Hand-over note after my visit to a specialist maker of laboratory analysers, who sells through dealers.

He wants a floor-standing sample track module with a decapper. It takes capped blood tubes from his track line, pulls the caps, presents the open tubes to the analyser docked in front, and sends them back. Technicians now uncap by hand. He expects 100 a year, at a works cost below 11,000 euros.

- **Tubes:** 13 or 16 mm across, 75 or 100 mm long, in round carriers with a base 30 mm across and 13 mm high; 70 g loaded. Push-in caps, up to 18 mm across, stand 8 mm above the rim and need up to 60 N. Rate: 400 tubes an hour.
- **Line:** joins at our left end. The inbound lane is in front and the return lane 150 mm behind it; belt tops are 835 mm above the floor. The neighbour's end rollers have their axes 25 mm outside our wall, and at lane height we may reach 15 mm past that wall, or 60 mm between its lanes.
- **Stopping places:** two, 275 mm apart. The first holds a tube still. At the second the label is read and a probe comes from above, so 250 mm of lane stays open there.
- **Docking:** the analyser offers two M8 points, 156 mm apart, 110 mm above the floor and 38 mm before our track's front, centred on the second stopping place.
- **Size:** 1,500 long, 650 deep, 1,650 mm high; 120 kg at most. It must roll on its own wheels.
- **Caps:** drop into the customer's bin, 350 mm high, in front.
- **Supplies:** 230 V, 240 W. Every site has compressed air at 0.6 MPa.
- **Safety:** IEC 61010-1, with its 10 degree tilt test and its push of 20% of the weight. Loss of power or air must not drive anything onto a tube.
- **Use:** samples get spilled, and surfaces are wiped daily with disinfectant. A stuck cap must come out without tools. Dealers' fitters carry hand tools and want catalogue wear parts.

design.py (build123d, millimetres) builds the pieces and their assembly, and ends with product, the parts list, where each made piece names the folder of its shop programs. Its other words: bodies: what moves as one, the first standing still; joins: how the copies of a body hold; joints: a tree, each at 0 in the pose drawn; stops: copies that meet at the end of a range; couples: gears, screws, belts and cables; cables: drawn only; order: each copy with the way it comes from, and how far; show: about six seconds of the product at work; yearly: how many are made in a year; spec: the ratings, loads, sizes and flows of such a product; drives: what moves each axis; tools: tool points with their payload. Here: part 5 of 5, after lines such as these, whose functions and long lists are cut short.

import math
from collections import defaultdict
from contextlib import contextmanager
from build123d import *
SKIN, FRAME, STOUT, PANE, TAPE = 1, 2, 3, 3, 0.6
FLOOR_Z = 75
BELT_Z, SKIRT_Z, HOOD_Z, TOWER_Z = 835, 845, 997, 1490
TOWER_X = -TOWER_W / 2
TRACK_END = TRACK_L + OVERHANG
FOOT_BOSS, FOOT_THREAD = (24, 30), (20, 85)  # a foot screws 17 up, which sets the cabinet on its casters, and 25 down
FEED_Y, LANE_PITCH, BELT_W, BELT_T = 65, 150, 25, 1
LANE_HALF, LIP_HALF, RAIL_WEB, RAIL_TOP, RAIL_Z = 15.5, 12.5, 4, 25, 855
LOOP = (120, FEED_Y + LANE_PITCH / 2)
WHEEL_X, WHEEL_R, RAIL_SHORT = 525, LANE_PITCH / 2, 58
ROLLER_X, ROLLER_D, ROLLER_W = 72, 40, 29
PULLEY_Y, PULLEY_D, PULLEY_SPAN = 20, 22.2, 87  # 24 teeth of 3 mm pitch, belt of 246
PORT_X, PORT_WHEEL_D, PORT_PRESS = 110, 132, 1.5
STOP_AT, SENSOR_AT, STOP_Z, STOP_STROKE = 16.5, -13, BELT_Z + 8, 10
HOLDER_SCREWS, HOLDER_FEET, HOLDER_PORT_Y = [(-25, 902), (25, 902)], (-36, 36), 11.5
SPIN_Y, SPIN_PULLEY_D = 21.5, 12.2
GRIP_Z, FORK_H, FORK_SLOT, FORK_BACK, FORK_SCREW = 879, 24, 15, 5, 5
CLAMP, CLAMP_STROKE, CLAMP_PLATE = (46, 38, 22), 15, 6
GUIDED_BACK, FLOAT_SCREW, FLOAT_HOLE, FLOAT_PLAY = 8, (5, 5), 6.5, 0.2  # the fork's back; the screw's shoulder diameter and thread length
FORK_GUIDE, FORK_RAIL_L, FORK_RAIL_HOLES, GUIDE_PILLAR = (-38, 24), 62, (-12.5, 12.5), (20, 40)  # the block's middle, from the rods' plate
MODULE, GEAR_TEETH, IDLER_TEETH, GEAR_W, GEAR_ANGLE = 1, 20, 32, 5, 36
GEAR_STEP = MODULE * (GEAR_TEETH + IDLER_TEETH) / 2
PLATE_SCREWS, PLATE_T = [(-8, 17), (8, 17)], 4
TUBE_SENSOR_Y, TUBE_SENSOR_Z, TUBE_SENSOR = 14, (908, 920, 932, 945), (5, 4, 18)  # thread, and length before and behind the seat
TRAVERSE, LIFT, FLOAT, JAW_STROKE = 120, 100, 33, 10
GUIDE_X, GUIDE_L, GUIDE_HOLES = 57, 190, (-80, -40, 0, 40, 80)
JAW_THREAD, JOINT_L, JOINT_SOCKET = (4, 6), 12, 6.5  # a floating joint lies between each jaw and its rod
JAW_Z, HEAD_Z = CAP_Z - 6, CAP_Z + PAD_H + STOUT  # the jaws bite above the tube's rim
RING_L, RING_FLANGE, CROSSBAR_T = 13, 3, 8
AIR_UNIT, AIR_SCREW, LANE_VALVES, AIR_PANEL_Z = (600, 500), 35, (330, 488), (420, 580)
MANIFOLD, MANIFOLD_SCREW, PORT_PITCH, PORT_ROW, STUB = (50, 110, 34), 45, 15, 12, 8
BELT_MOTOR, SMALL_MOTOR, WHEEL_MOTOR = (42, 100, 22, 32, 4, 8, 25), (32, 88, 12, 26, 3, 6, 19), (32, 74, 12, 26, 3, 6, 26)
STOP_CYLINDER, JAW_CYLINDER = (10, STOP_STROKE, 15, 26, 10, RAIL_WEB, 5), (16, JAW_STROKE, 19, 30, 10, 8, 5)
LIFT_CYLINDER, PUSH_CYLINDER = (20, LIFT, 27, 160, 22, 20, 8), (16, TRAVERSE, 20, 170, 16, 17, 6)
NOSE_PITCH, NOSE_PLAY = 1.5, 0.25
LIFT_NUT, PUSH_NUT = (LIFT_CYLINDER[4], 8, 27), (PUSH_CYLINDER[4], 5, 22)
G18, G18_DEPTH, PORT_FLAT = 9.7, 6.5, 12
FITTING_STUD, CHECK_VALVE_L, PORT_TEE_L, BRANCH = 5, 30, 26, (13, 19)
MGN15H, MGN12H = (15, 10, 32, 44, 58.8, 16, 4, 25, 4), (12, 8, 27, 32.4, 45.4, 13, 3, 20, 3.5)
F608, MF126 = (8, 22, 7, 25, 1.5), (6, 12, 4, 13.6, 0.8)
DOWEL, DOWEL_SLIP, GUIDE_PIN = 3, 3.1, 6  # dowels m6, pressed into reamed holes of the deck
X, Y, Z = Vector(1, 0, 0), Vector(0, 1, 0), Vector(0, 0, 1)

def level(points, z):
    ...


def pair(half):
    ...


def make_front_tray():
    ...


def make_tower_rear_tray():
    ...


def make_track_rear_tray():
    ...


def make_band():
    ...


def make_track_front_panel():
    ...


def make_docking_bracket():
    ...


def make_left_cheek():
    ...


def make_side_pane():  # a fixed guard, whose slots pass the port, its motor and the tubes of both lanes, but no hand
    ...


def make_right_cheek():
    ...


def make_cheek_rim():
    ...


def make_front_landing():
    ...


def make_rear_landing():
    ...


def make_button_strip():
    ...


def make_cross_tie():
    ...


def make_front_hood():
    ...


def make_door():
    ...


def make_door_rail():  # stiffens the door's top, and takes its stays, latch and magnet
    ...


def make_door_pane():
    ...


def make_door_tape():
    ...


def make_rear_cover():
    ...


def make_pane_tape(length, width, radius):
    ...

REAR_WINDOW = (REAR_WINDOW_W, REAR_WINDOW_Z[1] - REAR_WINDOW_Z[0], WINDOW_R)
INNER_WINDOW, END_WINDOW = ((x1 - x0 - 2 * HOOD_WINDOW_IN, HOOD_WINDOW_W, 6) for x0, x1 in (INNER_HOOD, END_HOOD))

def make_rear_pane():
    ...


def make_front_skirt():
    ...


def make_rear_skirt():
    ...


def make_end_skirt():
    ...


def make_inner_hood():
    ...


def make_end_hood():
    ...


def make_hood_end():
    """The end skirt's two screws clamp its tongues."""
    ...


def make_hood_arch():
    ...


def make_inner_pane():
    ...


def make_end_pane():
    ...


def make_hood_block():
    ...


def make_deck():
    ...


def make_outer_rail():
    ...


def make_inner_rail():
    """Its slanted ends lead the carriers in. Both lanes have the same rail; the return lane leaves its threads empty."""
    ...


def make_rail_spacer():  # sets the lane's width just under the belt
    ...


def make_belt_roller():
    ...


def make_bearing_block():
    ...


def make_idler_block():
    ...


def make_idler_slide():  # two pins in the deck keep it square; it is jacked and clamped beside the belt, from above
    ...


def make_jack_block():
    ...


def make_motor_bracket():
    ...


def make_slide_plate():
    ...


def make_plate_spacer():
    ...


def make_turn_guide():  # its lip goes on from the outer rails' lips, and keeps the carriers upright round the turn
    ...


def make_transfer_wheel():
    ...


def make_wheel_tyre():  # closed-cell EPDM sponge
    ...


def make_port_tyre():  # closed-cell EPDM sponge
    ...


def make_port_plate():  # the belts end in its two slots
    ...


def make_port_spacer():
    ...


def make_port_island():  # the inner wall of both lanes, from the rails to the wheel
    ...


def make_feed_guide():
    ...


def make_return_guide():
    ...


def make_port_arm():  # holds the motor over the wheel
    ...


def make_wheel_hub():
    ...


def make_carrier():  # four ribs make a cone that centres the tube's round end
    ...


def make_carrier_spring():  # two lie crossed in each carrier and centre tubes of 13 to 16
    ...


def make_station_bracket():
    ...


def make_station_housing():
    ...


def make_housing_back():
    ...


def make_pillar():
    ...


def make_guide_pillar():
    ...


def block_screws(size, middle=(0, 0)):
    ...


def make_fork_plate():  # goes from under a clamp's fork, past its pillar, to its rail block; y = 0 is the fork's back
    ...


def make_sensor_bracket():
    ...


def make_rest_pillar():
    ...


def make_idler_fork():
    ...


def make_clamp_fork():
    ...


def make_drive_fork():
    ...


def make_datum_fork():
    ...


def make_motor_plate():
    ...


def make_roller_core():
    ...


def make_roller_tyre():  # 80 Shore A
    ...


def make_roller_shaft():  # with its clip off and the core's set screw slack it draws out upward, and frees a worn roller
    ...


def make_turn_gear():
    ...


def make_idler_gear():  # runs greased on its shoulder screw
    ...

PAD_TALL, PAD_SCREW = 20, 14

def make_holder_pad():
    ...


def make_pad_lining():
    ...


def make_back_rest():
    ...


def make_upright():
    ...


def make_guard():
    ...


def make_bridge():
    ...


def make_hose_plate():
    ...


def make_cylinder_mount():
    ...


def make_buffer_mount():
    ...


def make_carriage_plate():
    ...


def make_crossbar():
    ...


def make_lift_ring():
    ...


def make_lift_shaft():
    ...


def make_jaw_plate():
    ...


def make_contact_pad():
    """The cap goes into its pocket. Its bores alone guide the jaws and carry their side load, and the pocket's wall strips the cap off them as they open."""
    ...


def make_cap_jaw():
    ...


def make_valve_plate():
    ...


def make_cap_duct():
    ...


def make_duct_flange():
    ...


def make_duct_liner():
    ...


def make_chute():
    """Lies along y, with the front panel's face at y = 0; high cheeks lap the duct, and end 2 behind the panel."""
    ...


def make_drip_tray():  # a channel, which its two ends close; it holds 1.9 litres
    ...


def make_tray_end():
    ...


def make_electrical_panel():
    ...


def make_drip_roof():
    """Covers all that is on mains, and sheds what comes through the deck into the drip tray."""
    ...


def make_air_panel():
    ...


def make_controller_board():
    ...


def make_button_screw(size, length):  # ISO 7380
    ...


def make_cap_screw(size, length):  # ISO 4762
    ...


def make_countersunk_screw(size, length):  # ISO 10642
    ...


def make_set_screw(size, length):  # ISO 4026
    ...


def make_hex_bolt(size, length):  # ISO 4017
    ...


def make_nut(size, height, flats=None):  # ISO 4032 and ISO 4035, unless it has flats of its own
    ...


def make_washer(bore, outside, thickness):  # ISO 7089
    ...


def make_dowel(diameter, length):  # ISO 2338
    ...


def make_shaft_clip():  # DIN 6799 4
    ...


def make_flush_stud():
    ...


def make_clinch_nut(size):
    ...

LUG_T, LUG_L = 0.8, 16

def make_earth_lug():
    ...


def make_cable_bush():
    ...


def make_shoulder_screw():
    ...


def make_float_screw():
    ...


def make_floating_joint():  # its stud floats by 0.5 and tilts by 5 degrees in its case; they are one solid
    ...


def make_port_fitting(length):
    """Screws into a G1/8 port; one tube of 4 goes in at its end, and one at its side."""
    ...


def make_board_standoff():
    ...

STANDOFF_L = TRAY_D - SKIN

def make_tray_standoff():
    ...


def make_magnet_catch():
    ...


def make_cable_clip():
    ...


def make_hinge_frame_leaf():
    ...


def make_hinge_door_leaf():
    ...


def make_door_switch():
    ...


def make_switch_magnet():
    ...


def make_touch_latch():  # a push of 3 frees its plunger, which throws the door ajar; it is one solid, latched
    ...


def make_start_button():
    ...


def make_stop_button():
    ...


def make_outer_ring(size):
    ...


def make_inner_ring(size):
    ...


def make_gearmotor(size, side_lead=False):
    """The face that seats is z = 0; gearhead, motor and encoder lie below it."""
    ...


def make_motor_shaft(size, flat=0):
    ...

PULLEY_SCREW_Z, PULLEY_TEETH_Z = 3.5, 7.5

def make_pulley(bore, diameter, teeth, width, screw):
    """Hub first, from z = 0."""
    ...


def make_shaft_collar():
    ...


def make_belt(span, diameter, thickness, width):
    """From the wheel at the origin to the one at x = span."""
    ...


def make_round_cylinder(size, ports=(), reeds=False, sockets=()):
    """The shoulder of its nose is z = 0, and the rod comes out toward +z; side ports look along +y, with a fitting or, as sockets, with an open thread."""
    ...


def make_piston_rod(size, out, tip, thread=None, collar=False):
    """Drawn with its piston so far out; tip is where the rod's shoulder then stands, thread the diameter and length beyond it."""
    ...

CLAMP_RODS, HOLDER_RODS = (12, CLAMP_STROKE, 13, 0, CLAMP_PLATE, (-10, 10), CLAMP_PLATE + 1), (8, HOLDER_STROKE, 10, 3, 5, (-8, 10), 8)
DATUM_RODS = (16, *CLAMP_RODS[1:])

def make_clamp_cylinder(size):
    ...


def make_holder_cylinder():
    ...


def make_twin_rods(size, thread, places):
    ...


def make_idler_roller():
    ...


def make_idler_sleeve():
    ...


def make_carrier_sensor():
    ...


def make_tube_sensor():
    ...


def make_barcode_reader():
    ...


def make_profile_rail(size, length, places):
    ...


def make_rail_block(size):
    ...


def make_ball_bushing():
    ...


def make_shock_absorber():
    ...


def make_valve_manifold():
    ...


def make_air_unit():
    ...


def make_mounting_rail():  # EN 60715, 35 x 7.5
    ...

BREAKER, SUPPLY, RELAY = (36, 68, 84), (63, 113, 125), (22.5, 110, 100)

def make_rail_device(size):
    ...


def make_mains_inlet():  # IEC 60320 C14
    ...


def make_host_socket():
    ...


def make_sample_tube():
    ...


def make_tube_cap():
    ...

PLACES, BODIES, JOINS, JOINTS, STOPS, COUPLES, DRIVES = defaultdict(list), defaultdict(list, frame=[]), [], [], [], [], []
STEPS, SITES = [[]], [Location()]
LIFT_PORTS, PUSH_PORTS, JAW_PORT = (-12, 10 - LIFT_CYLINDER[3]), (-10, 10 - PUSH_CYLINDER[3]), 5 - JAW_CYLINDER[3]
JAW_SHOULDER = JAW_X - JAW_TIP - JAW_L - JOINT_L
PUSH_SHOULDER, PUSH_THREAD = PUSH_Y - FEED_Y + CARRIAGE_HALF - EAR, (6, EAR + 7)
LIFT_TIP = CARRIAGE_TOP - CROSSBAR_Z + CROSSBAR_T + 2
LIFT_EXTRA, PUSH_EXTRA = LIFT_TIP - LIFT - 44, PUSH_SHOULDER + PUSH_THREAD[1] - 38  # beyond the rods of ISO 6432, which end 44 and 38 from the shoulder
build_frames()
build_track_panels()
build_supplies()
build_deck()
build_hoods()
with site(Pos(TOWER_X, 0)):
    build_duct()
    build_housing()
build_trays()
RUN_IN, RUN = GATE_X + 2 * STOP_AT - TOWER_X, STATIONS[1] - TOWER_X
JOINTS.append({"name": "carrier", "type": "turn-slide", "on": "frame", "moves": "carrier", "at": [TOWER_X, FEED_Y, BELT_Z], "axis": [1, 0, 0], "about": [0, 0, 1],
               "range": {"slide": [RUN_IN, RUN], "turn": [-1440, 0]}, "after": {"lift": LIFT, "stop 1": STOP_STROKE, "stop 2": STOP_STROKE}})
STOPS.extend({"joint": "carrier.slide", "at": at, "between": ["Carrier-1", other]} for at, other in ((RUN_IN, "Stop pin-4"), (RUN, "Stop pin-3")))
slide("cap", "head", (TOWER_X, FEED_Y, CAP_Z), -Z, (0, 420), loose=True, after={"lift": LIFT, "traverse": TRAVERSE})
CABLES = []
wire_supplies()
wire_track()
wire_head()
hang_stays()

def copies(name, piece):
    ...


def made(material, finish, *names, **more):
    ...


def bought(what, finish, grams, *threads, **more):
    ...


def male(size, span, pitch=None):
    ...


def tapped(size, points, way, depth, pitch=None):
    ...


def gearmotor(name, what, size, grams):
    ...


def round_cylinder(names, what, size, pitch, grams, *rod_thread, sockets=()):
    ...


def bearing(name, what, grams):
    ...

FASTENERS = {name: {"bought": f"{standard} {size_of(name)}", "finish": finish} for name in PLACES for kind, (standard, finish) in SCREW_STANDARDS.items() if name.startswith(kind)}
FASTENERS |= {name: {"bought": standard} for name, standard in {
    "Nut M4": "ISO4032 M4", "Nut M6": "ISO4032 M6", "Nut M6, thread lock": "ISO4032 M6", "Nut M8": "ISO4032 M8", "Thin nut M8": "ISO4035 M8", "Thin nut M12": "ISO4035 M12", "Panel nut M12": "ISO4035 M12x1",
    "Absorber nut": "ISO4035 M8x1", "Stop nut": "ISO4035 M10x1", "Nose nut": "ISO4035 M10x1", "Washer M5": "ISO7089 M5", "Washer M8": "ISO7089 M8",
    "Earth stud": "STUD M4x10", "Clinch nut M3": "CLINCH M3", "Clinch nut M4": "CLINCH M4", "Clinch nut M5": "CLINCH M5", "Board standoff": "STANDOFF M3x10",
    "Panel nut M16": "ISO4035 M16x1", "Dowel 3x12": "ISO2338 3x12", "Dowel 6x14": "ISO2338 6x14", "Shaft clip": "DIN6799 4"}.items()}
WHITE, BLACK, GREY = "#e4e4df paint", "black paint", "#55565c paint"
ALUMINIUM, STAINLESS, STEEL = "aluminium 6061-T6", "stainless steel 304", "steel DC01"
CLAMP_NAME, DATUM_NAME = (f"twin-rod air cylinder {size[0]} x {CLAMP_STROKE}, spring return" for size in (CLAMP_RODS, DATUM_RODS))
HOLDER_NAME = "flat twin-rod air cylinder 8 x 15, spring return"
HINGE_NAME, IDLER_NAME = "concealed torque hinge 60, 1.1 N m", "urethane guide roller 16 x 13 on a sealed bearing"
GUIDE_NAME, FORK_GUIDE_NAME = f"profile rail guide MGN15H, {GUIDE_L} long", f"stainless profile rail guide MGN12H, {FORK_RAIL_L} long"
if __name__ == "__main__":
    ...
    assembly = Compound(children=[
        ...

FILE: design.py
        *copies("Track front panel", make_track_front_panel()),  # Track front panel
        *copies("Cable clip", make_cable_clip()),  # Cable clip
        *copies("Button screw M3x6", make_button_screw(3, 6)),  # Button screw M3x6
        *copies("Docking bracket", make_docking_bracket()),  # Docking bracket
        *copies("Washer M8", make_washer(8.4, 16, 1.6)),  # Washer M8
        *copies("Hex bolt M8x16", make_hex_bolt(8, 16)),  # Hex bolt M8x16
        *copies("Nut M8", make_nut(8, 6.8)),  # Nut M8
        *copies("Electrical panel", make_electrical_panel()),  # Electrical panel
        *copies("Board standoff", make_board_standoff()),  # Board standoff
        *copies("Earth stud", make_flush_stud()),  # Earth stud
        *copies("Clinch nut M3", make_clinch_nut(3)),  # Clinch nut M3
        *copies("Lock washer", make_washer(4.3, 8, LUG_T)),  # Lock washer
        *copies("Earth lug", make_earth_lug()),  # Earth lug
        *copies("Controller board", make_controller_board()),  # Controller board
        *copies("Mounting rail", make_mounting_rail()),  # Mounting rail
        *copies("Circuit breaker", make_rail_device(BREAKER)),  # Circuit breaker
        *copies("Power supply", make_rail_device(SUPPLY)),  # Power supply
        *copies("Safety relay", make_rail_device(RELAY)),  # Safety relay
        *copies("Mains inlet", make_mains_inlet()),  # Mains inlet
        *copies("Drip roof", make_drip_roof()),  # Drip roof
        *copies("Host socket", make_host_socket()),  # Host socket
        *copies("Panel nut M12", make_nut(12, 6)),  # Panel nut M12
        *copies("Button screw M4x8", make_button_screw(4, 8)),  # Button screw M4x8
        *copies("Air panel", make_air_panel()),  # Air panel
        *copies("Air unit", make_air_unit()),  # Air unit
        *copies("Valve manifold", make_valve_manifold()),  # Valve manifold
        *copies("Deck", make_deck()),  # Deck
        *copies("Dowel 3x12", make_dowel(DOWEL, 12)),  # Dowel 3x12
        *copies("Dowel 6x14", make_dowel(GUIDE_PIN, 14)),  # Dowel 6x14
        *copies("Idler block", make_idler_block()),  # Idler block
        *copies("Idler slide", make_idler_slide()),  # Idler slide
        *copies("Countersunk screw M5x20, thread lock", make_countersunk_screw(5, 20)),  # Countersunk screw M5x20, thread lock
        *copies("Jack block", make_jack_block()),  # Jack block
        *copies("Button screw M4x20", make_button_screw(4, 20)),  # Button screw M4x20
        *copies("Button screw M5x30", make_button_screw(5, 30)),  # Button screw M5x30
        *copies("Bearing block", make_bearing_block()),  # Bearing block
        *copies("Roller bearing outer ring", make_outer_ring(F608)),  # Roller bearing outer ring
        *copies("Roller bearing inner ring", make_inner_ring(F608)),  # Roller bearing inner ring
        *copies("Belt roller", make_belt_roller()),  # Belt roller
        *copies("Shaft collar", make_shaft_collar()),  # Shaft collar
        *copies("Set screw M4x4, thread lock", make_set_screw(4, 4)),  # Set screw M4x4, thread lock
        *copies("Washer M5", make_washer(5.3, 10, 1)),  # Washer M5
        *copies("Button screw M5x20", make_button_screw(5, 20)),  # Button screw M5x20
        *copies("Belt pulley", make_pulley(8, PULLEY_D, 24, 10, 4)),  # Belt pulley
        *copies("Motor bracket", make_motor_bracket()),  # Motor bracket
        *copies("Button screw M4x10, thread lock", make_button_screw(4, 10)),  # Button screw M4x10, thread lock
        *copies("Belt motor", make_gearmotor(BELT_MOTOR, side_lead=True)),  # Belt motor
        *copies("Belt motor shaft", make_motor_shaft(BELT_MOTOR)),  # Belt motor shaft
        *copies("Drive belt", make_belt(PULLEY_SPAN, PULLEY_D, 1.3, 9)),  # Drive belt
        *copies("Plate spacer", make_plate_spacer()),  # Plate spacer
        *copies("Slide plate", make_slide_plate()),  # Slide plate
        *copies("Wheel motor", make_gearmotor(WHEEL_MOTOR)),  # Wheel motor
        *copies("Wheel motor shaft", make_motor_shaft(WHEEL_MOTOR)),  # Wheel motor shaft
        *copies("Button screw M3x10", make_button_screw(3, 10)),  # Button screw M3x10
        *copies("Inner rail", make_inner_rail()),  # Inner rail
        *copies("Rail spacer", make_rail_spacer()),  # Rail spacer
        *copies("Stop cylinder", make_round_cylinder(STOP_CYLINDER)),  # Stop cylinder
        *copies("Stop pin", make_piston_rod(STOP_CYLINDER, STOP_STROKE, RAIL_WEB + STOP_STROKE)),  # Stop pin
        *copies("Carrier sensor", make_carrier_sensor()),  # Carrier sensor
        *copies("Button screw M4x10", make_button_screw(4, 10)),  # Button screw M4x10
        *copies("Outer rail", make_outer_rail()),  # Outer rail
        *copies("Lane belt", make_belt(2 * (WHEEL_X + ROLLER_X), ROLLER_D, BELT_T, BELT_W)),  # Lane belt
        *copies("Carrier", make_carrier()),  # Carrier
        *copies("Carrier spring", make_carrier_spring()),  # Carrier spring
        *copies("Turn guide", make_turn_guide()),  # Turn guide
        *copies("Transfer wheel", make_transfer_wheel()),  # Transfer wheel
        *copies("Wheel tyre", make_wheel_tyre()),  # Wheel tyre
        *copies("Wheel hub", make_wheel_hub()),  # Wheel hub
        *copies("Port plate", make_port_plate()),  # Port plate
        *copies("Feed guide", make_feed_guide()),  # Feed guide
        *copies("Return guide", make_return_guide()),  # Return guide
        *copies("Port island", make_port_island()),  # Port island
        *copies("Port spacer", make_port_spacer()),  # Port spacer
        *copies("Port arm", make_port_arm()),  # Port arm
        *copies("Port tyre", make_port_tyre()),  # Port tyre
        *copies("Set screw M3x4, thread lock", make_set_screw(3, 4)),  # Set screw M3x4, thread lock
        *copies("Sample tube", make_sample_tube()),  # Sample tube
        *copies("Tube cap", make_tube_cap()),  # Tube cap
        *copies("Pillar", make_pillar()),  # Pillar
        *copies("Guide pillar", make_guide_pillar()),  # Guide pillar
        *copies("Clamp rail", make_profile_rail(MGN12H, FORK_RAIL_L, FORK_RAIL_HOLES)),  # Clamp rail
        *copies("Cap screw M3x10", make_cap_screw(3, 10)),  # Cap screw M3x10
        *copies("Clamp block", make_rail_block(MGN12H)),  # Clamp block
        *copies("Button screw M4x16", make_button_screw(4, 16)),  # Button screw M4x16
        *copies("Clamp cylinder", make_clamp_cylinder(CLAMP_RODS)),  # Clamp cylinder
        *copies("Clamp rods", make_twin_rods(CLAMP_RODS, 4, [0])),  # Clamp rods
        *copies("Datum cylinder", make_clamp_cylinder(DATUM_RODS)),  # Datum cylinder
        *copies("Datum rods", make_twin_rods(DATUM_RODS, 4, [0])),  # Datum rods
        *copies("Clamp fork", make_clamp_fork()),  # Clamp fork
        *copies("Datum fork", make_datum_fork()),  # Datum fork
        *copies("Float screw, thread lock", make_float_screw()),  # Float screw, thread lock
        *copies("Fork plate", make_fork_plate()),  # Fork plate
        *copies("Idler fork", make_idler_fork()),  # Idler fork
        *copies("Idler sleeve", make_idler_sleeve()),  # Idler sleeve
        *copies("Idler roller", make_idler_roller()),  # Idler roller
        *copies("Button screw M4x25, thread lock", make_button_screw(4, 25)),  # Button screw M4x25, thread lock
        *copies("Cap screw M4x30", make_cap_screw(4, 30)),  # Cap screw M4x30
        *copies("Drive fork", make_drive_fork()),  # Drive fork
        *copies("Fork bearing outer ring", make_outer_ring(MF126)),  # Fork bearing outer ring
        *copies("Fork bearing inner ring", make_inner_ring(MF126)),  # Fork bearing inner ring
        *copies("Roller core", make_roller_core()),  # Roller core
        *copies("Roller tyre", make_roller_tyre()),  # Roller tyre
        *copies("Roller shaft", make_roller_shaft()),  # Roller shaft
        *copies("Shaft clip", make_shaft_clip()),  # Shaft clip
        *copies("Motor plate", make_motor_plate()),  # Motor plate
        *copies("Button screw M3x8", make_button_screw(3, 8)),  # Button screw M3x8
        *copies("Turn motor", make_gearmotor(SMALL_MOTOR)),  # Turn motor
        *copies("Turn motor shaft", make_motor_shaft(SMALL_MOTOR, GEAR_ANGLE - 90)),  # Turn motor shaft
        *copies("Turn gear", make_turn_gear()),  # Turn gear
        *copies("Idler gear", make_idler_gear()),  # Idler gear
        *copies("Shoulder screw, thread lock", make_shoulder_screw()),  # Shoulder screw, thread lock
        *copies("Barcode reader", make_barcode_reader()),  # Barcode reader
        *copies("Sensor bracket", make_sensor_bracket()),  # Sensor bracket
        *copies("Tube sensor", make_tube_sensor()),  # Tube sensor
        *copies("Rest pillar", make_rest_pillar()),  # Rest pillar
        *copies("Back rest", make_back_rest()),  # Back rest
        *copies("Button screw M3x20", make_button_screw(3, 20)),  # Button screw M3x20
        *copies("Spin motor", make_gearmotor(SMALL_MOTOR)),  # Spin motor
        *copies("Spin motor shaft", make_motor_shaft(SMALL_MOTOR, GEAR_ANGLE - 90)),  # Spin motor shaft
        *copies("Spin pulley", make_pulley(6, SPIN_PULLEY_D, 20, 7, 3)),  # Spin pulley
        *copies("Spin belt", make_belt(2 * GEAR_STEP, SPIN_PULLEY_D, 1, 6)),  # Spin belt
        *copies("Station housing", make_station_housing()),  # Station housing
        *copies("Housing back", make_housing_back()),  # Housing back
        *copies("Upright", make_upright()),  # Upright
        *copies("Bridge", make_bridge()),  # Bridge
        *copies("Hose plate", make_hose_plate()),  # Hose plate
        *copies("Profile rail", make_profile_rail(MGN15H, GUIDE_L, GUIDE_HOLES)),  # Profile rail
        *copies("Cap screw M3x14", make_cap_screw(3, 14)),  # Cap screw M3x14
        *copies("Rail block", make_rail_block(MGN15H)),  # Rail block
        *copies("Cylinder mount", make_cylinder_mount()),  # Cylinder mount
        *copies("Buffer mount", make_buffer_mount()),  # Buffer mount
        *copies("Carriage plate", make_carriage_plate()),  # Carriage plate

        *copies("Shock absorber", make_shock_absorber()),  # Shock absorber
        *copies("Absorber nut", make_nut(8, 4)),  # Absorber nut
        *copies("Traverse cylinder", make_round_cylinder(PUSH_CYLINDER, PUSH_PORTS, reeds=True)),  # Traverse cylinder
        *copies("Traverse rod", make_piston_rod(PUSH_CYLINDER, 0, PUSH_SHOULDER, PUSH_THREAD, collar=True)),  # Traverse rod
        *copies("Traverse mounting nut", make_nut(*PUSH_NUT)),  # Traverse mounting nut
        *copies("Nut M6, thread lock", make_nut(6, 5.2)),  # Nut M6, thread lock
        *copies("Ball bushing", make_ball_bushing()),  # Ball bushing
        *copies("Lift cylinder", make_round_cylinder(LIFT_CYLINDER, reeds=True, sockets=LIFT_PORTS)),  # Lift cylinder
        *copies("Lift rod", make_piston_rod(LIFT_CYLINDER, LIFT, LIFT_TIP)),  # Lift rod
        *copies("Lift mounting nut", make_nut(*LIFT_NUT)),  # Lift mounting nut
        *copies("Check valve", make_port_fitting(CHECK_VALVE_L)),  # Check valve
        *copies("Port tee", make_port_fitting(PORT_TEE_L)),  # Port tee
        *copies("Lift shaft", make_lift_shaft()),  # Lift shaft
        *copies("Stop nut", make_nut(10, 5)),  # Stop nut
        *copies("Thin nut M8", make_nut(8, 4)),  # Thin nut M8
        *copies("Crossbar", make_crossbar()),  # Crossbar
        *copies("Lift ring", make_lift_ring()),  # Lift ring
        *copies("Jaw plate", make_jaw_plate()),  # Jaw plate
        *copies("Contact pad", make_contact_pad()),  # Contact pad
        *copies("Button screw M4x12", make_button_screw(4, 12)),  # Button screw M4x12
        *copies("Jaw cylinder", make_round_cylinder(JAW_CYLINDER, [JAW_PORT])),  # Jaw cylinder
        *copies("Jaw rod", make_piston_rod(JAW_CYLINDER, 0, JAW_SHOULDER, JAW_THREAD)),  # Jaw rod
        *copies("Nose nut", make_nut(10, 5)),  # Nose nut
        *copies("Cap jaw", make_cap_jaw()),  # Cap jaw
        *copies("Floating joint", make_floating_joint()),  # Floating joint
        *copies("Cap sensor", make_tube_sensor()),  # Cap sensor
        *copies("Cap screw M3x30, thread lock", make_cap_screw(3, 30)),  # Cap screw M3x30, thread lock
        *copies("Guard", make_guard()),  # Guard
        *copies("Valve plate", make_valve_plate()),  # Valve plate
        *copies("Button screw M5x8", make_button_screw(5, 8)),  # Button screw M5x8
        *copies("Front skirt", make_front_skirt()),  # Front skirt
        *copies("Clinch nut M5", make_clinch_nut(5)),  # Clinch nut M5
        *copies("Cable bush", make_cable_bush()),  # Cable bush
        *copies("Rear skirt", make_rear_skirt()),  # Rear skirt
        *copies("Stop button", make_stop_button()),  # Stop button
        *copies("Panel nut M16", make_nut(16, 8)),  # Panel nut M16
        *copies("Button screw M5x16", make_button_screw(5, 16)),  # Button screw M5x16
        *copies("End skirt", make_end_skirt()),  # End skirt
        *copies("Station bracket", make_station_bracket()),  # Station bracket
        *copies("Holder cylinder", make_holder_cylinder()),  # Holder cylinder
        *copies("Holder rods", make_twin_rods(HOLDER_RODS, 3, pair(FORK_SCREW) + pair(PAD_SCREW))),  # Holder rods
        *copies("Holder pad", make_holder_pad()),  # Holder pad
        *copies("Pad lining", make_pad_lining()),  # Pad lining
        *copies("Cap screw M3x30", make_cap_screw(3, 30)),  # Cap screw M3x30
        *copies("Cap duct", make_cap_duct()),  # Cap duct
        *copies("Duct flange", make_duct_flange()),  # Duct flange
        *copies("Chute", make_chute()),  # Chute
        *copies("Duct liner", make_duct_liner()),  # Duct liner
        *copies("Drip tray", make_drip_tray()),  # Drip tray
        *copies("Tray end", make_tray_end()),  # Tray end
        *copies("Button strip", make_button_strip()),  # Button strip
        *copies("Cross tie", make_cross_tie()),  # Cross tie
        *copies("Left cheek", make_left_cheek()),  # Left cheek
        *copies("Cheek rim", make_cheek_rim()),  # Cheek rim
        *copies("Right cheek", make_right_cheek()),  # Right cheek
        *copies("Front landing", make_front_landing()),  # Front landing
        *copies("Rear landing", make_rear_landing()),  # Rear landing
        *copies("Side pane", make_side_pane()),  # Side pane
        *copies("Start button", make_start_button()),  # Start button
        *copies("Touch latch", make_touch_latch()),  # Touch latch
        *copies("Door switch", make_door_switch()),  # Door switch
        *copies("Button screw M4x30", make_button_screw(4, 30)),  # Button screw M4x30
        *copies("Front hood", make_front_hood()),  # Front hood
        *copies("Door", make_door()),  # Door
        *copies("Hinge frame leaf", make_hinge_frame_leaf()),  # Hinge frame leaf
        *copies("Hinge door leaf", make_hinge_door_leaf()),  # Hinge door leaf
        *copies("Door rail", make_door_rail()),  # Door rail
        *copies("Switch magnet", make_switch_magnet()),  # Switch magnet
        *copies("Door tape", make_door_tape()),  # Door tape
        *copies("Door pane", make_door_pane()),  # Door pane
        *copies("Rear cover", make_rear_cover()),  # Rear cover
        *copies("Rear tape", make_pane_tape(*REAR_WINDOW)),  # Rear tape
        *copies("Rear pane", make_rear_pane()),  # Rear pane
        *copies("Hood block", make_hood_block()),  # Hood block
        *copies("Button screw M4x35", make_button_screw(4, 35)),  # Button screw M4x35
        *copies("Inner hood", make_inner_hood()),  # Inner hood
        *copies("Hood arch", make_hood_arch()),  # Hood arch
        *copies("Inner tape", make_pane_tape(*INNER_WINDOW)),  # Inner tape
        *copies("Inner pane", make_inner_pane()),  # Inner pane
        *copies("End hood", make_end_hood()),  # End hood
        *copies("Hood end", make_hood_end()),  # Hood end
        *copies("End tape", make_pane_tape(*END_WINDOW)),  # End tape
        *copies("End pane", make_end_pane()),  # End pane
        *copies("Tray standoff", make_tray_standoff()),  # Tray standoff
        *copies("Tower rear tray", make_tower_rear_tray()),  # Tower rear tray
        *copies("Black screw M4x8", make_button_screw(4, 8)),  # Black screw M4x8
        *copies("Track rear tray", make_track_rear_tray()),  # Track rear tray
        *copies("Magnet catch", make_magnet_catch()),  # Magnet catch
        *copies("Front tray", make_front_tray()),  # Front tray
        *copies("Band", make_band()),  # Band
    ])

product = {
    "name": "Sample track module with decapper",
    "yearly": 100,
    "pieces": {
        **made(STEEL, WHITE, "Tower floor", "Tower top", "Corner post", "Joint strap", "Left side panel", "Right side panel", "Track floor", "Track top", "Front end post",
               "Rear end post", "Dock rail", "End panel", "Blanking plate", "Track front panel", "Front skirt", "Rear skirt", "End skirt", "Button strip", "Cross tie",
               "Left cheek", "Right cheek", "Cheek rim", "Front hood", "Door", "Rear cover", "Inner hood", "End hood", "Hood arch", "Hood end", "Tower rear tray",
               "Track rear tray", "Front tray", "Loom bar", "Door rail", "Tray hook", "Front landing", "Rear landing"),
        **made("mild steel S235", WHITE, "Foot boss", threads=tapped(12, [(0, 0, 0)], Z, FOOT_BOSS[1])),
        **made(STEEL, GREY, "Band"),
        **made(STEEL, BLACK, "Guard", "Valve plate", "Station housing", "Housing back", "Latch plate", "Hose plate"),
        **made(STEEL, "#7d9cb4 zinc steel", "Docking bracket"),
        **made(STEEL, "zinc steel", "Motor bracket", "Port arm"),
        **made("galvanised steel DX51D", "zinc steel", "Electrical panel", "Air panel", "Drip roof"),
        **made(STAINLESS, "stainless steel", "Station bracket", "Latch keeper", "Jaw plate", "Motor plate", "Duct flange", "Cap duct", "Drip tray", "Tray end", "Sensor bracket",
               "Port plate", "Fork plate"),
        **made(STAINLESS, "polished stainless steel", "Chute"),
        **made("acrylic", "clear", "Door pane", "Rear pane", "Side pane", "Inner pane", "End pane"),
        **made("foam", "dark grey rubber", "Wheel tyre", "Port tyre"),
        **made("rubber NBR", "black rubber", "Pad lining", "Roller tyre"),
        **made(ALUMINIUM, "black anodised aluminium", "Deck", "Bridge", "Upright", "Pillar", "Rest pillar", "Cylinder mount", "Buffer mount", "Carriage plate",
               "Drive fork", "Idler fork", "Datum fork", "Clamp fork", "Guide pillar", "Bearing block", "Idler block", "Idler slide", "Jack block"),
        **made(ALUMINIUM, "black anodised aluminium", "Crossbar", threads=tapped(LIFT_CYLINDER[6], [(0, 0, 0)], -Z, CROSSBAR_T)),
        **made("aluminium 6063-T6", "anodised aluminium", "Inner rail", "Outer rail"),
        **made(ALUMINIUM, "aluminium", "Plate spacer", "Rail spacer", "Hood block", "Slide plate", "Transfer wheel", "Wheel hub", "Roller core", "Holder pad", "Port spacer", "Port island"),
        **made("acetal (POM)", "black plastic", "Turn guide", "Feed guide", "Return guide", "Back rest", "Contact pad", "Duct liner"),
        **made("acetal (POM)", "light grey plastic", "Carrier"),
        **made("stainless steel 303", "stainless steel", "Belt roller", "Roller shaft"),
        **made("hardened shaft steel", "steel", "Lift shaft"),
        **made("stainless steel 420", "stainless steel", "Cap jaw"),
        **made("phosphor bronze", "bronze", "Lift ring"),
        **made("brass C360", "brass", "Turn gear", "Idler gear"),
        **made("stainless spring steel 301", "stainless steel", "Carrier spring", flexible=True),
        **made("FR4", "green", "Controller board"),
        **FASTENERS,
        "Flush stud": {"bought": "STUD M4x10", "finish": WHITE},  # its head lies under its panel's coat
        "Levelling foot": bought("levelling foot M12 x 65, base 40", "blackened steel", 130, male(12, FOOT_THREAD)),
        "Caster": bought("swivel caster 50 with M12 stem", "dark grey plastic", 180, male(12, (FLOOR_Z - FRAME, FLOOR_Z + 12))),
        "Pull": bought("snap-in flush pull 90 x 46", "grey plastic", 18),
        "Cable bush": bought("snap-in cable bush for a hole of 6.5", "black plastic", 0.1),
        "Lock washer": bought("serrated lock washer DIN 6798 A M4", "zinc steel", 0.2),
        "Earth lug": bought("ring terminal M4 for the earth wire", "tin", 0.9, material="copper"),
        **{name: bought("double-sided foam tape 9 x 0.6", "dark grey plastic", grams, material="foam") for name, grams in (("Door tape", 4), ("Rear tape", 5), ("Inner tape", 2.5), ("End tape", 2.2))},
        "Cable clip": bought("screw-on cable clip", "white plastic", 2, tapped(3, [(0, 0, 0)], Z, 7)),
        "Tray standoff": bought("hexagon standoff M4 x 35, male and female", "zinc steel", 13, male(4, (0, -6)), tapped(4, [(0, 0, STANDOFF_L)], -Z, 10)),
        "Magnet catch": bought("pot magnet 16 on an M4 post", "zinc steel", 22, male(4, (0, -6))),
        "Shoulder screw, thread lock": bought("shoulder screw 5 x 7, M4, 12.9", "blackened steel", 3, male(4, (0, -PLATE_T))),
        "Float screw, thread lock": bought(f"low-head shoulder screw {FLOAT_SCREW[0]} x {GUIDED_BACK}, M4", "stainless steel", 2.5, male(4, (0, -FLOAT_SCREW[1]))),
        "Floating joint": bought("short floating joint M4 for a cylinder's rod, 0.5 of offset, 300 N", "nickel", 8, male(4, (0, JAW_THREAD[1])), tapped(4, [(0, 0, -JOINT_L)], Z, JOINT_SOCKET)),
        "Check valve": bought("pilot check valve G1/8, push-in ports for tubes of 4", "nickel", 22, male(G18, (0, -FITTING_STUD))),
        "Port tee": bought("push-in run tee G1/8 for tubes of 4", "nickel", 10, male(G18, (0, -FITTING_STUD))),
        "Hinge frame leaf": bought(HINGE_NAME, "blackened steel", 22, material="mild steel S235"),
        "Hinge door leaf": bought(HINGE_NAME, "blackened steel", 16, material="mild steel S235"),
        "Door switch": bought("coded magnetic safety switch 24 V", "black plastic", 35),
        "Switch magnet": bought("coded magnet for the safety switch", "black plastic", 5),
        "Touch latch": bought("magnetic push-to-open latch, holds 20 N, throws 10 N", "black plastic", 20),
        "Start button": bought("lit push button 12 mm, 24 V", "green plastic", 12, male(12, (0, -12), 1)),
        "Stop button": bought("emergency stop button 16 mm, two break contacts, 24 V", "red plastic", 22, male(16, (0, -14), 1)),
        "Mounting rail": bought("top-hat rail EN 60715 35 x 7.5", "zinc steel", 120),
        "Circuit breaker": bought("two-pole circuit breaker 230 V 4 A", "light grey plastic", 220),
        "Power supply": bought("rail power supply 100-240 V to 24 V 240 W", "aluminium", 1000),
        "Safety relay": bought("safety relay 24 V 10 A", "yellow plastic", 180),
        "Mains inlet": bought("mains inlet IEC 60320 C14 with switch, fuse and filter, 250 V 4 A", "black plastic", 95),
        "Host socket": bought("panel socket M12, 5 poles, RS-232", "nickel", 15, male(12, (0, -18), 1)),
        "Air unit": bought("air filter-regulator 0.45 MPa with 24 V dump valve and pressure switch", "light grey plastic", 480, tapped(4, [(x, 0, 0) for x in pair(AIR_SCREW)], -Y, 9)),
        "Valve manifold": bought("manifold of six solenoid valves 24 V 0.4 W, with flow controls", "#243552 plastic", 340, tapped(4, [(0, y, 0) for y in pair(MANIFOLD_SCREW)], Z, 9)),
        **bearing("Roller bearing", "flanged ball bearing F608ZZ", (10, 2.7)),
        **bearing("Fork bearing", "flanged ball bearing MF126ZZ", (1.3, 0.7)),
        "Shaft collar": bought("shaft collar 8", "blackened steel", 9, tapped(4, [(4, 0, PULLEY_SCREW_Z)], X, 4)),
        "Belt pulley": bought("timing pulley HTD 3M, 24 teeth, bore 8", "aluminium", 16, tapped(4, [(4, 0, PULLEY_SCREW_Z)], X, 4)),
        "Spin pulley": bought("timing pulley GT2, 20 teeth, bore 6", "aluminium", 5, tapped(3, [(3, 0, PULLEY_SCREW_Z)], X, 5)),
        "Drive belt": bought("timing belt HTD 246-3M-9, pitch 3", "black rubber", 6, material="rubber"),
        "Spin belt": bought("timing belt GT2 144 x 6, pitch 2", "black rubber", 2, material="rubber"),
        "Lane belt": bought("flat conveyor belt 25 x 1, 2505 long, stretched 0.5%", "#1d7f80 rubber", 70, material="rubber"),
        **gearmotor("Belt motor", "DC gear motor 24 V 15 W, 42 mm, 49:1, with encoder", BELT_MOTOR, 520),
        **gearmotor("Wheel motor", "DC gear motor 24 V 5 W, 32 mm, 139:1, with encoder", WHEEL_MOTOR, 220),
        **gearmotor("Turn motor", "DC gear motor 24 V 15 W, 32 mm, 71:1, with encoder", SMALL_MOTOR, 260),
        **gearmotor("Spin motor", "DC gear motor 24 V 5 W, 32 mm, 51:1, with encoder", SMALL_MOTOR, 240),
        **round_cylinder(("Stop cylinder", "Stop pin"), "pin air cylinder 10 x 10, spring extended", STOP_CYLINDER, 1, (24, 6)),
        **round_cylinder(("Jaw cylinder", "Jaw rod"), "pin air cylinder 16 x 10, spring return", JAW_CYLINDER, 1, (42, 9), male(4, (JAW_SHOULDER, JAW_SHOULDER + JAW_THREAD[1]))),
        **round_cylinder(("Lift cylinder", "Lift rod"), f"round air cylinder ISO 6432 20 x 100, rod extended by {LIFT_EXTRA:g}, with two reed switches", LIFT_CYLINDER, NOSE_PITCH, (190, 85), male(8, (LIFT_TIP - 18, LIFT_TIP)), sockets=LIFT_PORTS),
        **round_cylinder(("Traverse cylinder", "Traverse rod"), f"round air cylinder ISO 6432 16 x 120, rod extended by {PUSH_EXTRA:g}, with two reed switches", PUSH_CYLINDER, NOSE_PITCH, (95, 40), male(6, (PUSH_SHOULDER, PUSH_SHOULDER + PUSH_THREAD[1]))),
        **{name: bought(f"mounting nut M{size} x {NOSE_PITCH} for an ISO 6432 cylinder, {flats} across flats", "zinc steel", grams, tapped(size, [(0, 0, 0)], Z, height, NOSE_PITCH))
           for name, (size, height, flats), grams in (("Lift mounting nut", LIFT_NUT, 18), ("Traverse mounting nut", PUSH_NUT, 9))},
        "Clamp cylinder": bought(CLAMP_NAME, "anodised aluminium", 95),
        "Datum cylinder": bought(DATUM_NAME, "anodised aluminium", 90),
        **{piece: bought(what, "anodised aluminium", grams, tapped(4, [(0, 0, 0)], Y, CLAMP_PLATE))
           for piece, what, grams in (("Clamp rods", CLAMP_NAME, 30), ("Datum rods", DATUM_NAME, 42))},
        "Holder cylinder": bought(HOLDER_NAME, "anodised aluminium", 190, tapped(4, [(x, HOLDER_RODS[6], z - GRIP_Z) for x, z in HOLDER_SCREWS], Y, 9)),
        "Holder rods": bought(HOLDER_NAME, "anodised aluminium", 18, tapped(3, [(x, 0, 0) for x in pair(FORK_SCREW) + pair(PAD_SCREW)], Y, HOLDER_RODS[4])),
        "Idler sleeve": bought(IDLER_NAME, "steel", 3),
        "Idler roller": bought(IDLER_NAME, "black rubber", 4, material="rubber"),
        "Carrier sensor": bought("optical proximity sensor M8, 24 V", "nickel", 14, male(8, (0, RAIL_WEB), 1)),
        **{name: bought(f"optical proximity sensor M5, 24 V, range {reach}", "nickel", 4, male(TUBE_SENSOR[0], (0, TUBE_SENSOR[1]), 0.5))
           for name, reach in (("Tube sensor", 50), ("Cap sensor", 10))},
        "Barcode reader": bought("fixed barcode reader 5 V, RS-232", "black plastic", 45),
        "Profile rail": bought(GUIDE_NAME, "steel", 200),
        "Clamp rail": bought(FORK_GUIDE_NAME, "steel", 40),
        **{name: bought(what, "steel", grams, tapped(3, level(block_screws(size), size[5]), -Z, size[8]))
           for name, what, size, grams in (("Rail block", GUIDE_NAME, MGN15H, 90), ("Clamp block", FORK_GUIDE_NAME, MGN12H, 54))},
        "Ball bushing": bought("flanged ball bushing LMH10UU", "steel", 55),
        "Shock absorber": bought("shock absorber M8 x 1, stroke 6", "nickel", 12, male(8, (0, -30), 1)),
        "Sample tube": bought("sample tube 13 x 75", "clear", 5, material="PET", prop=True),
        "Tube cap": bought("push-in tube cap", "#c8372d plastic", 3, material="rubber", prop=True)},
    "bodies": dict(BODIES),
    "joins": JOINS,
    "joints": JOINTS,
    "stops": STOPS,
    "couples": COUPLES,
    "drives": DRIVES,
    "tools": [{"on": "Jaw plate-1", "at": [TOWER_X, FEED_Y, JAW_Z], "payload_kg": 0.1}],
    "cables": CABLES,
    "order": STEPS[0],
    "show": [
        {"move": {"rear clamp": CLAMP_STROKE}, "seconds": 0.2},
        {"move": {"front clamp": 11.6, "left jaw": 7.7, "right jaw": 7.7}, "seconds": 0.3},
        {"move": {"lift": LIFT, "tube turn": 360, "carrier.turn": -720}, "seconds": 1},
        {"move": {"traverse": TRAVERSE, "front clamp": 0, "rear clamp": 0, "stop 1": STOP_STROKE}, "seconds": 0.7},
        {"move": {"left jaw": 0, "right jaw": 0, "stop 2": STOP_STROKE}, "seconds": 0.2},
        {"move": {"cap": 420, "carrier.slide": RUN, "feed belt": 1930, "return belt": 1930, "right wheel": 360, "left wheel": 360}, "seconds": 2.5, "steady": True},
        {"move": {"holder 2": 10.6}, "seconds": 0.3},
        {"move": {"barcode spin": 360, "carrier.turn": -1440}, "seconds": 1}],
    "spec": {"grams": 104000, "size": [TRACK_END - LOOP[0] + WHEEL_X + PORT_X + PORT_WHEEL_D / 2, None, TOWER_Z], "volts": 230, "watts": 240},
}
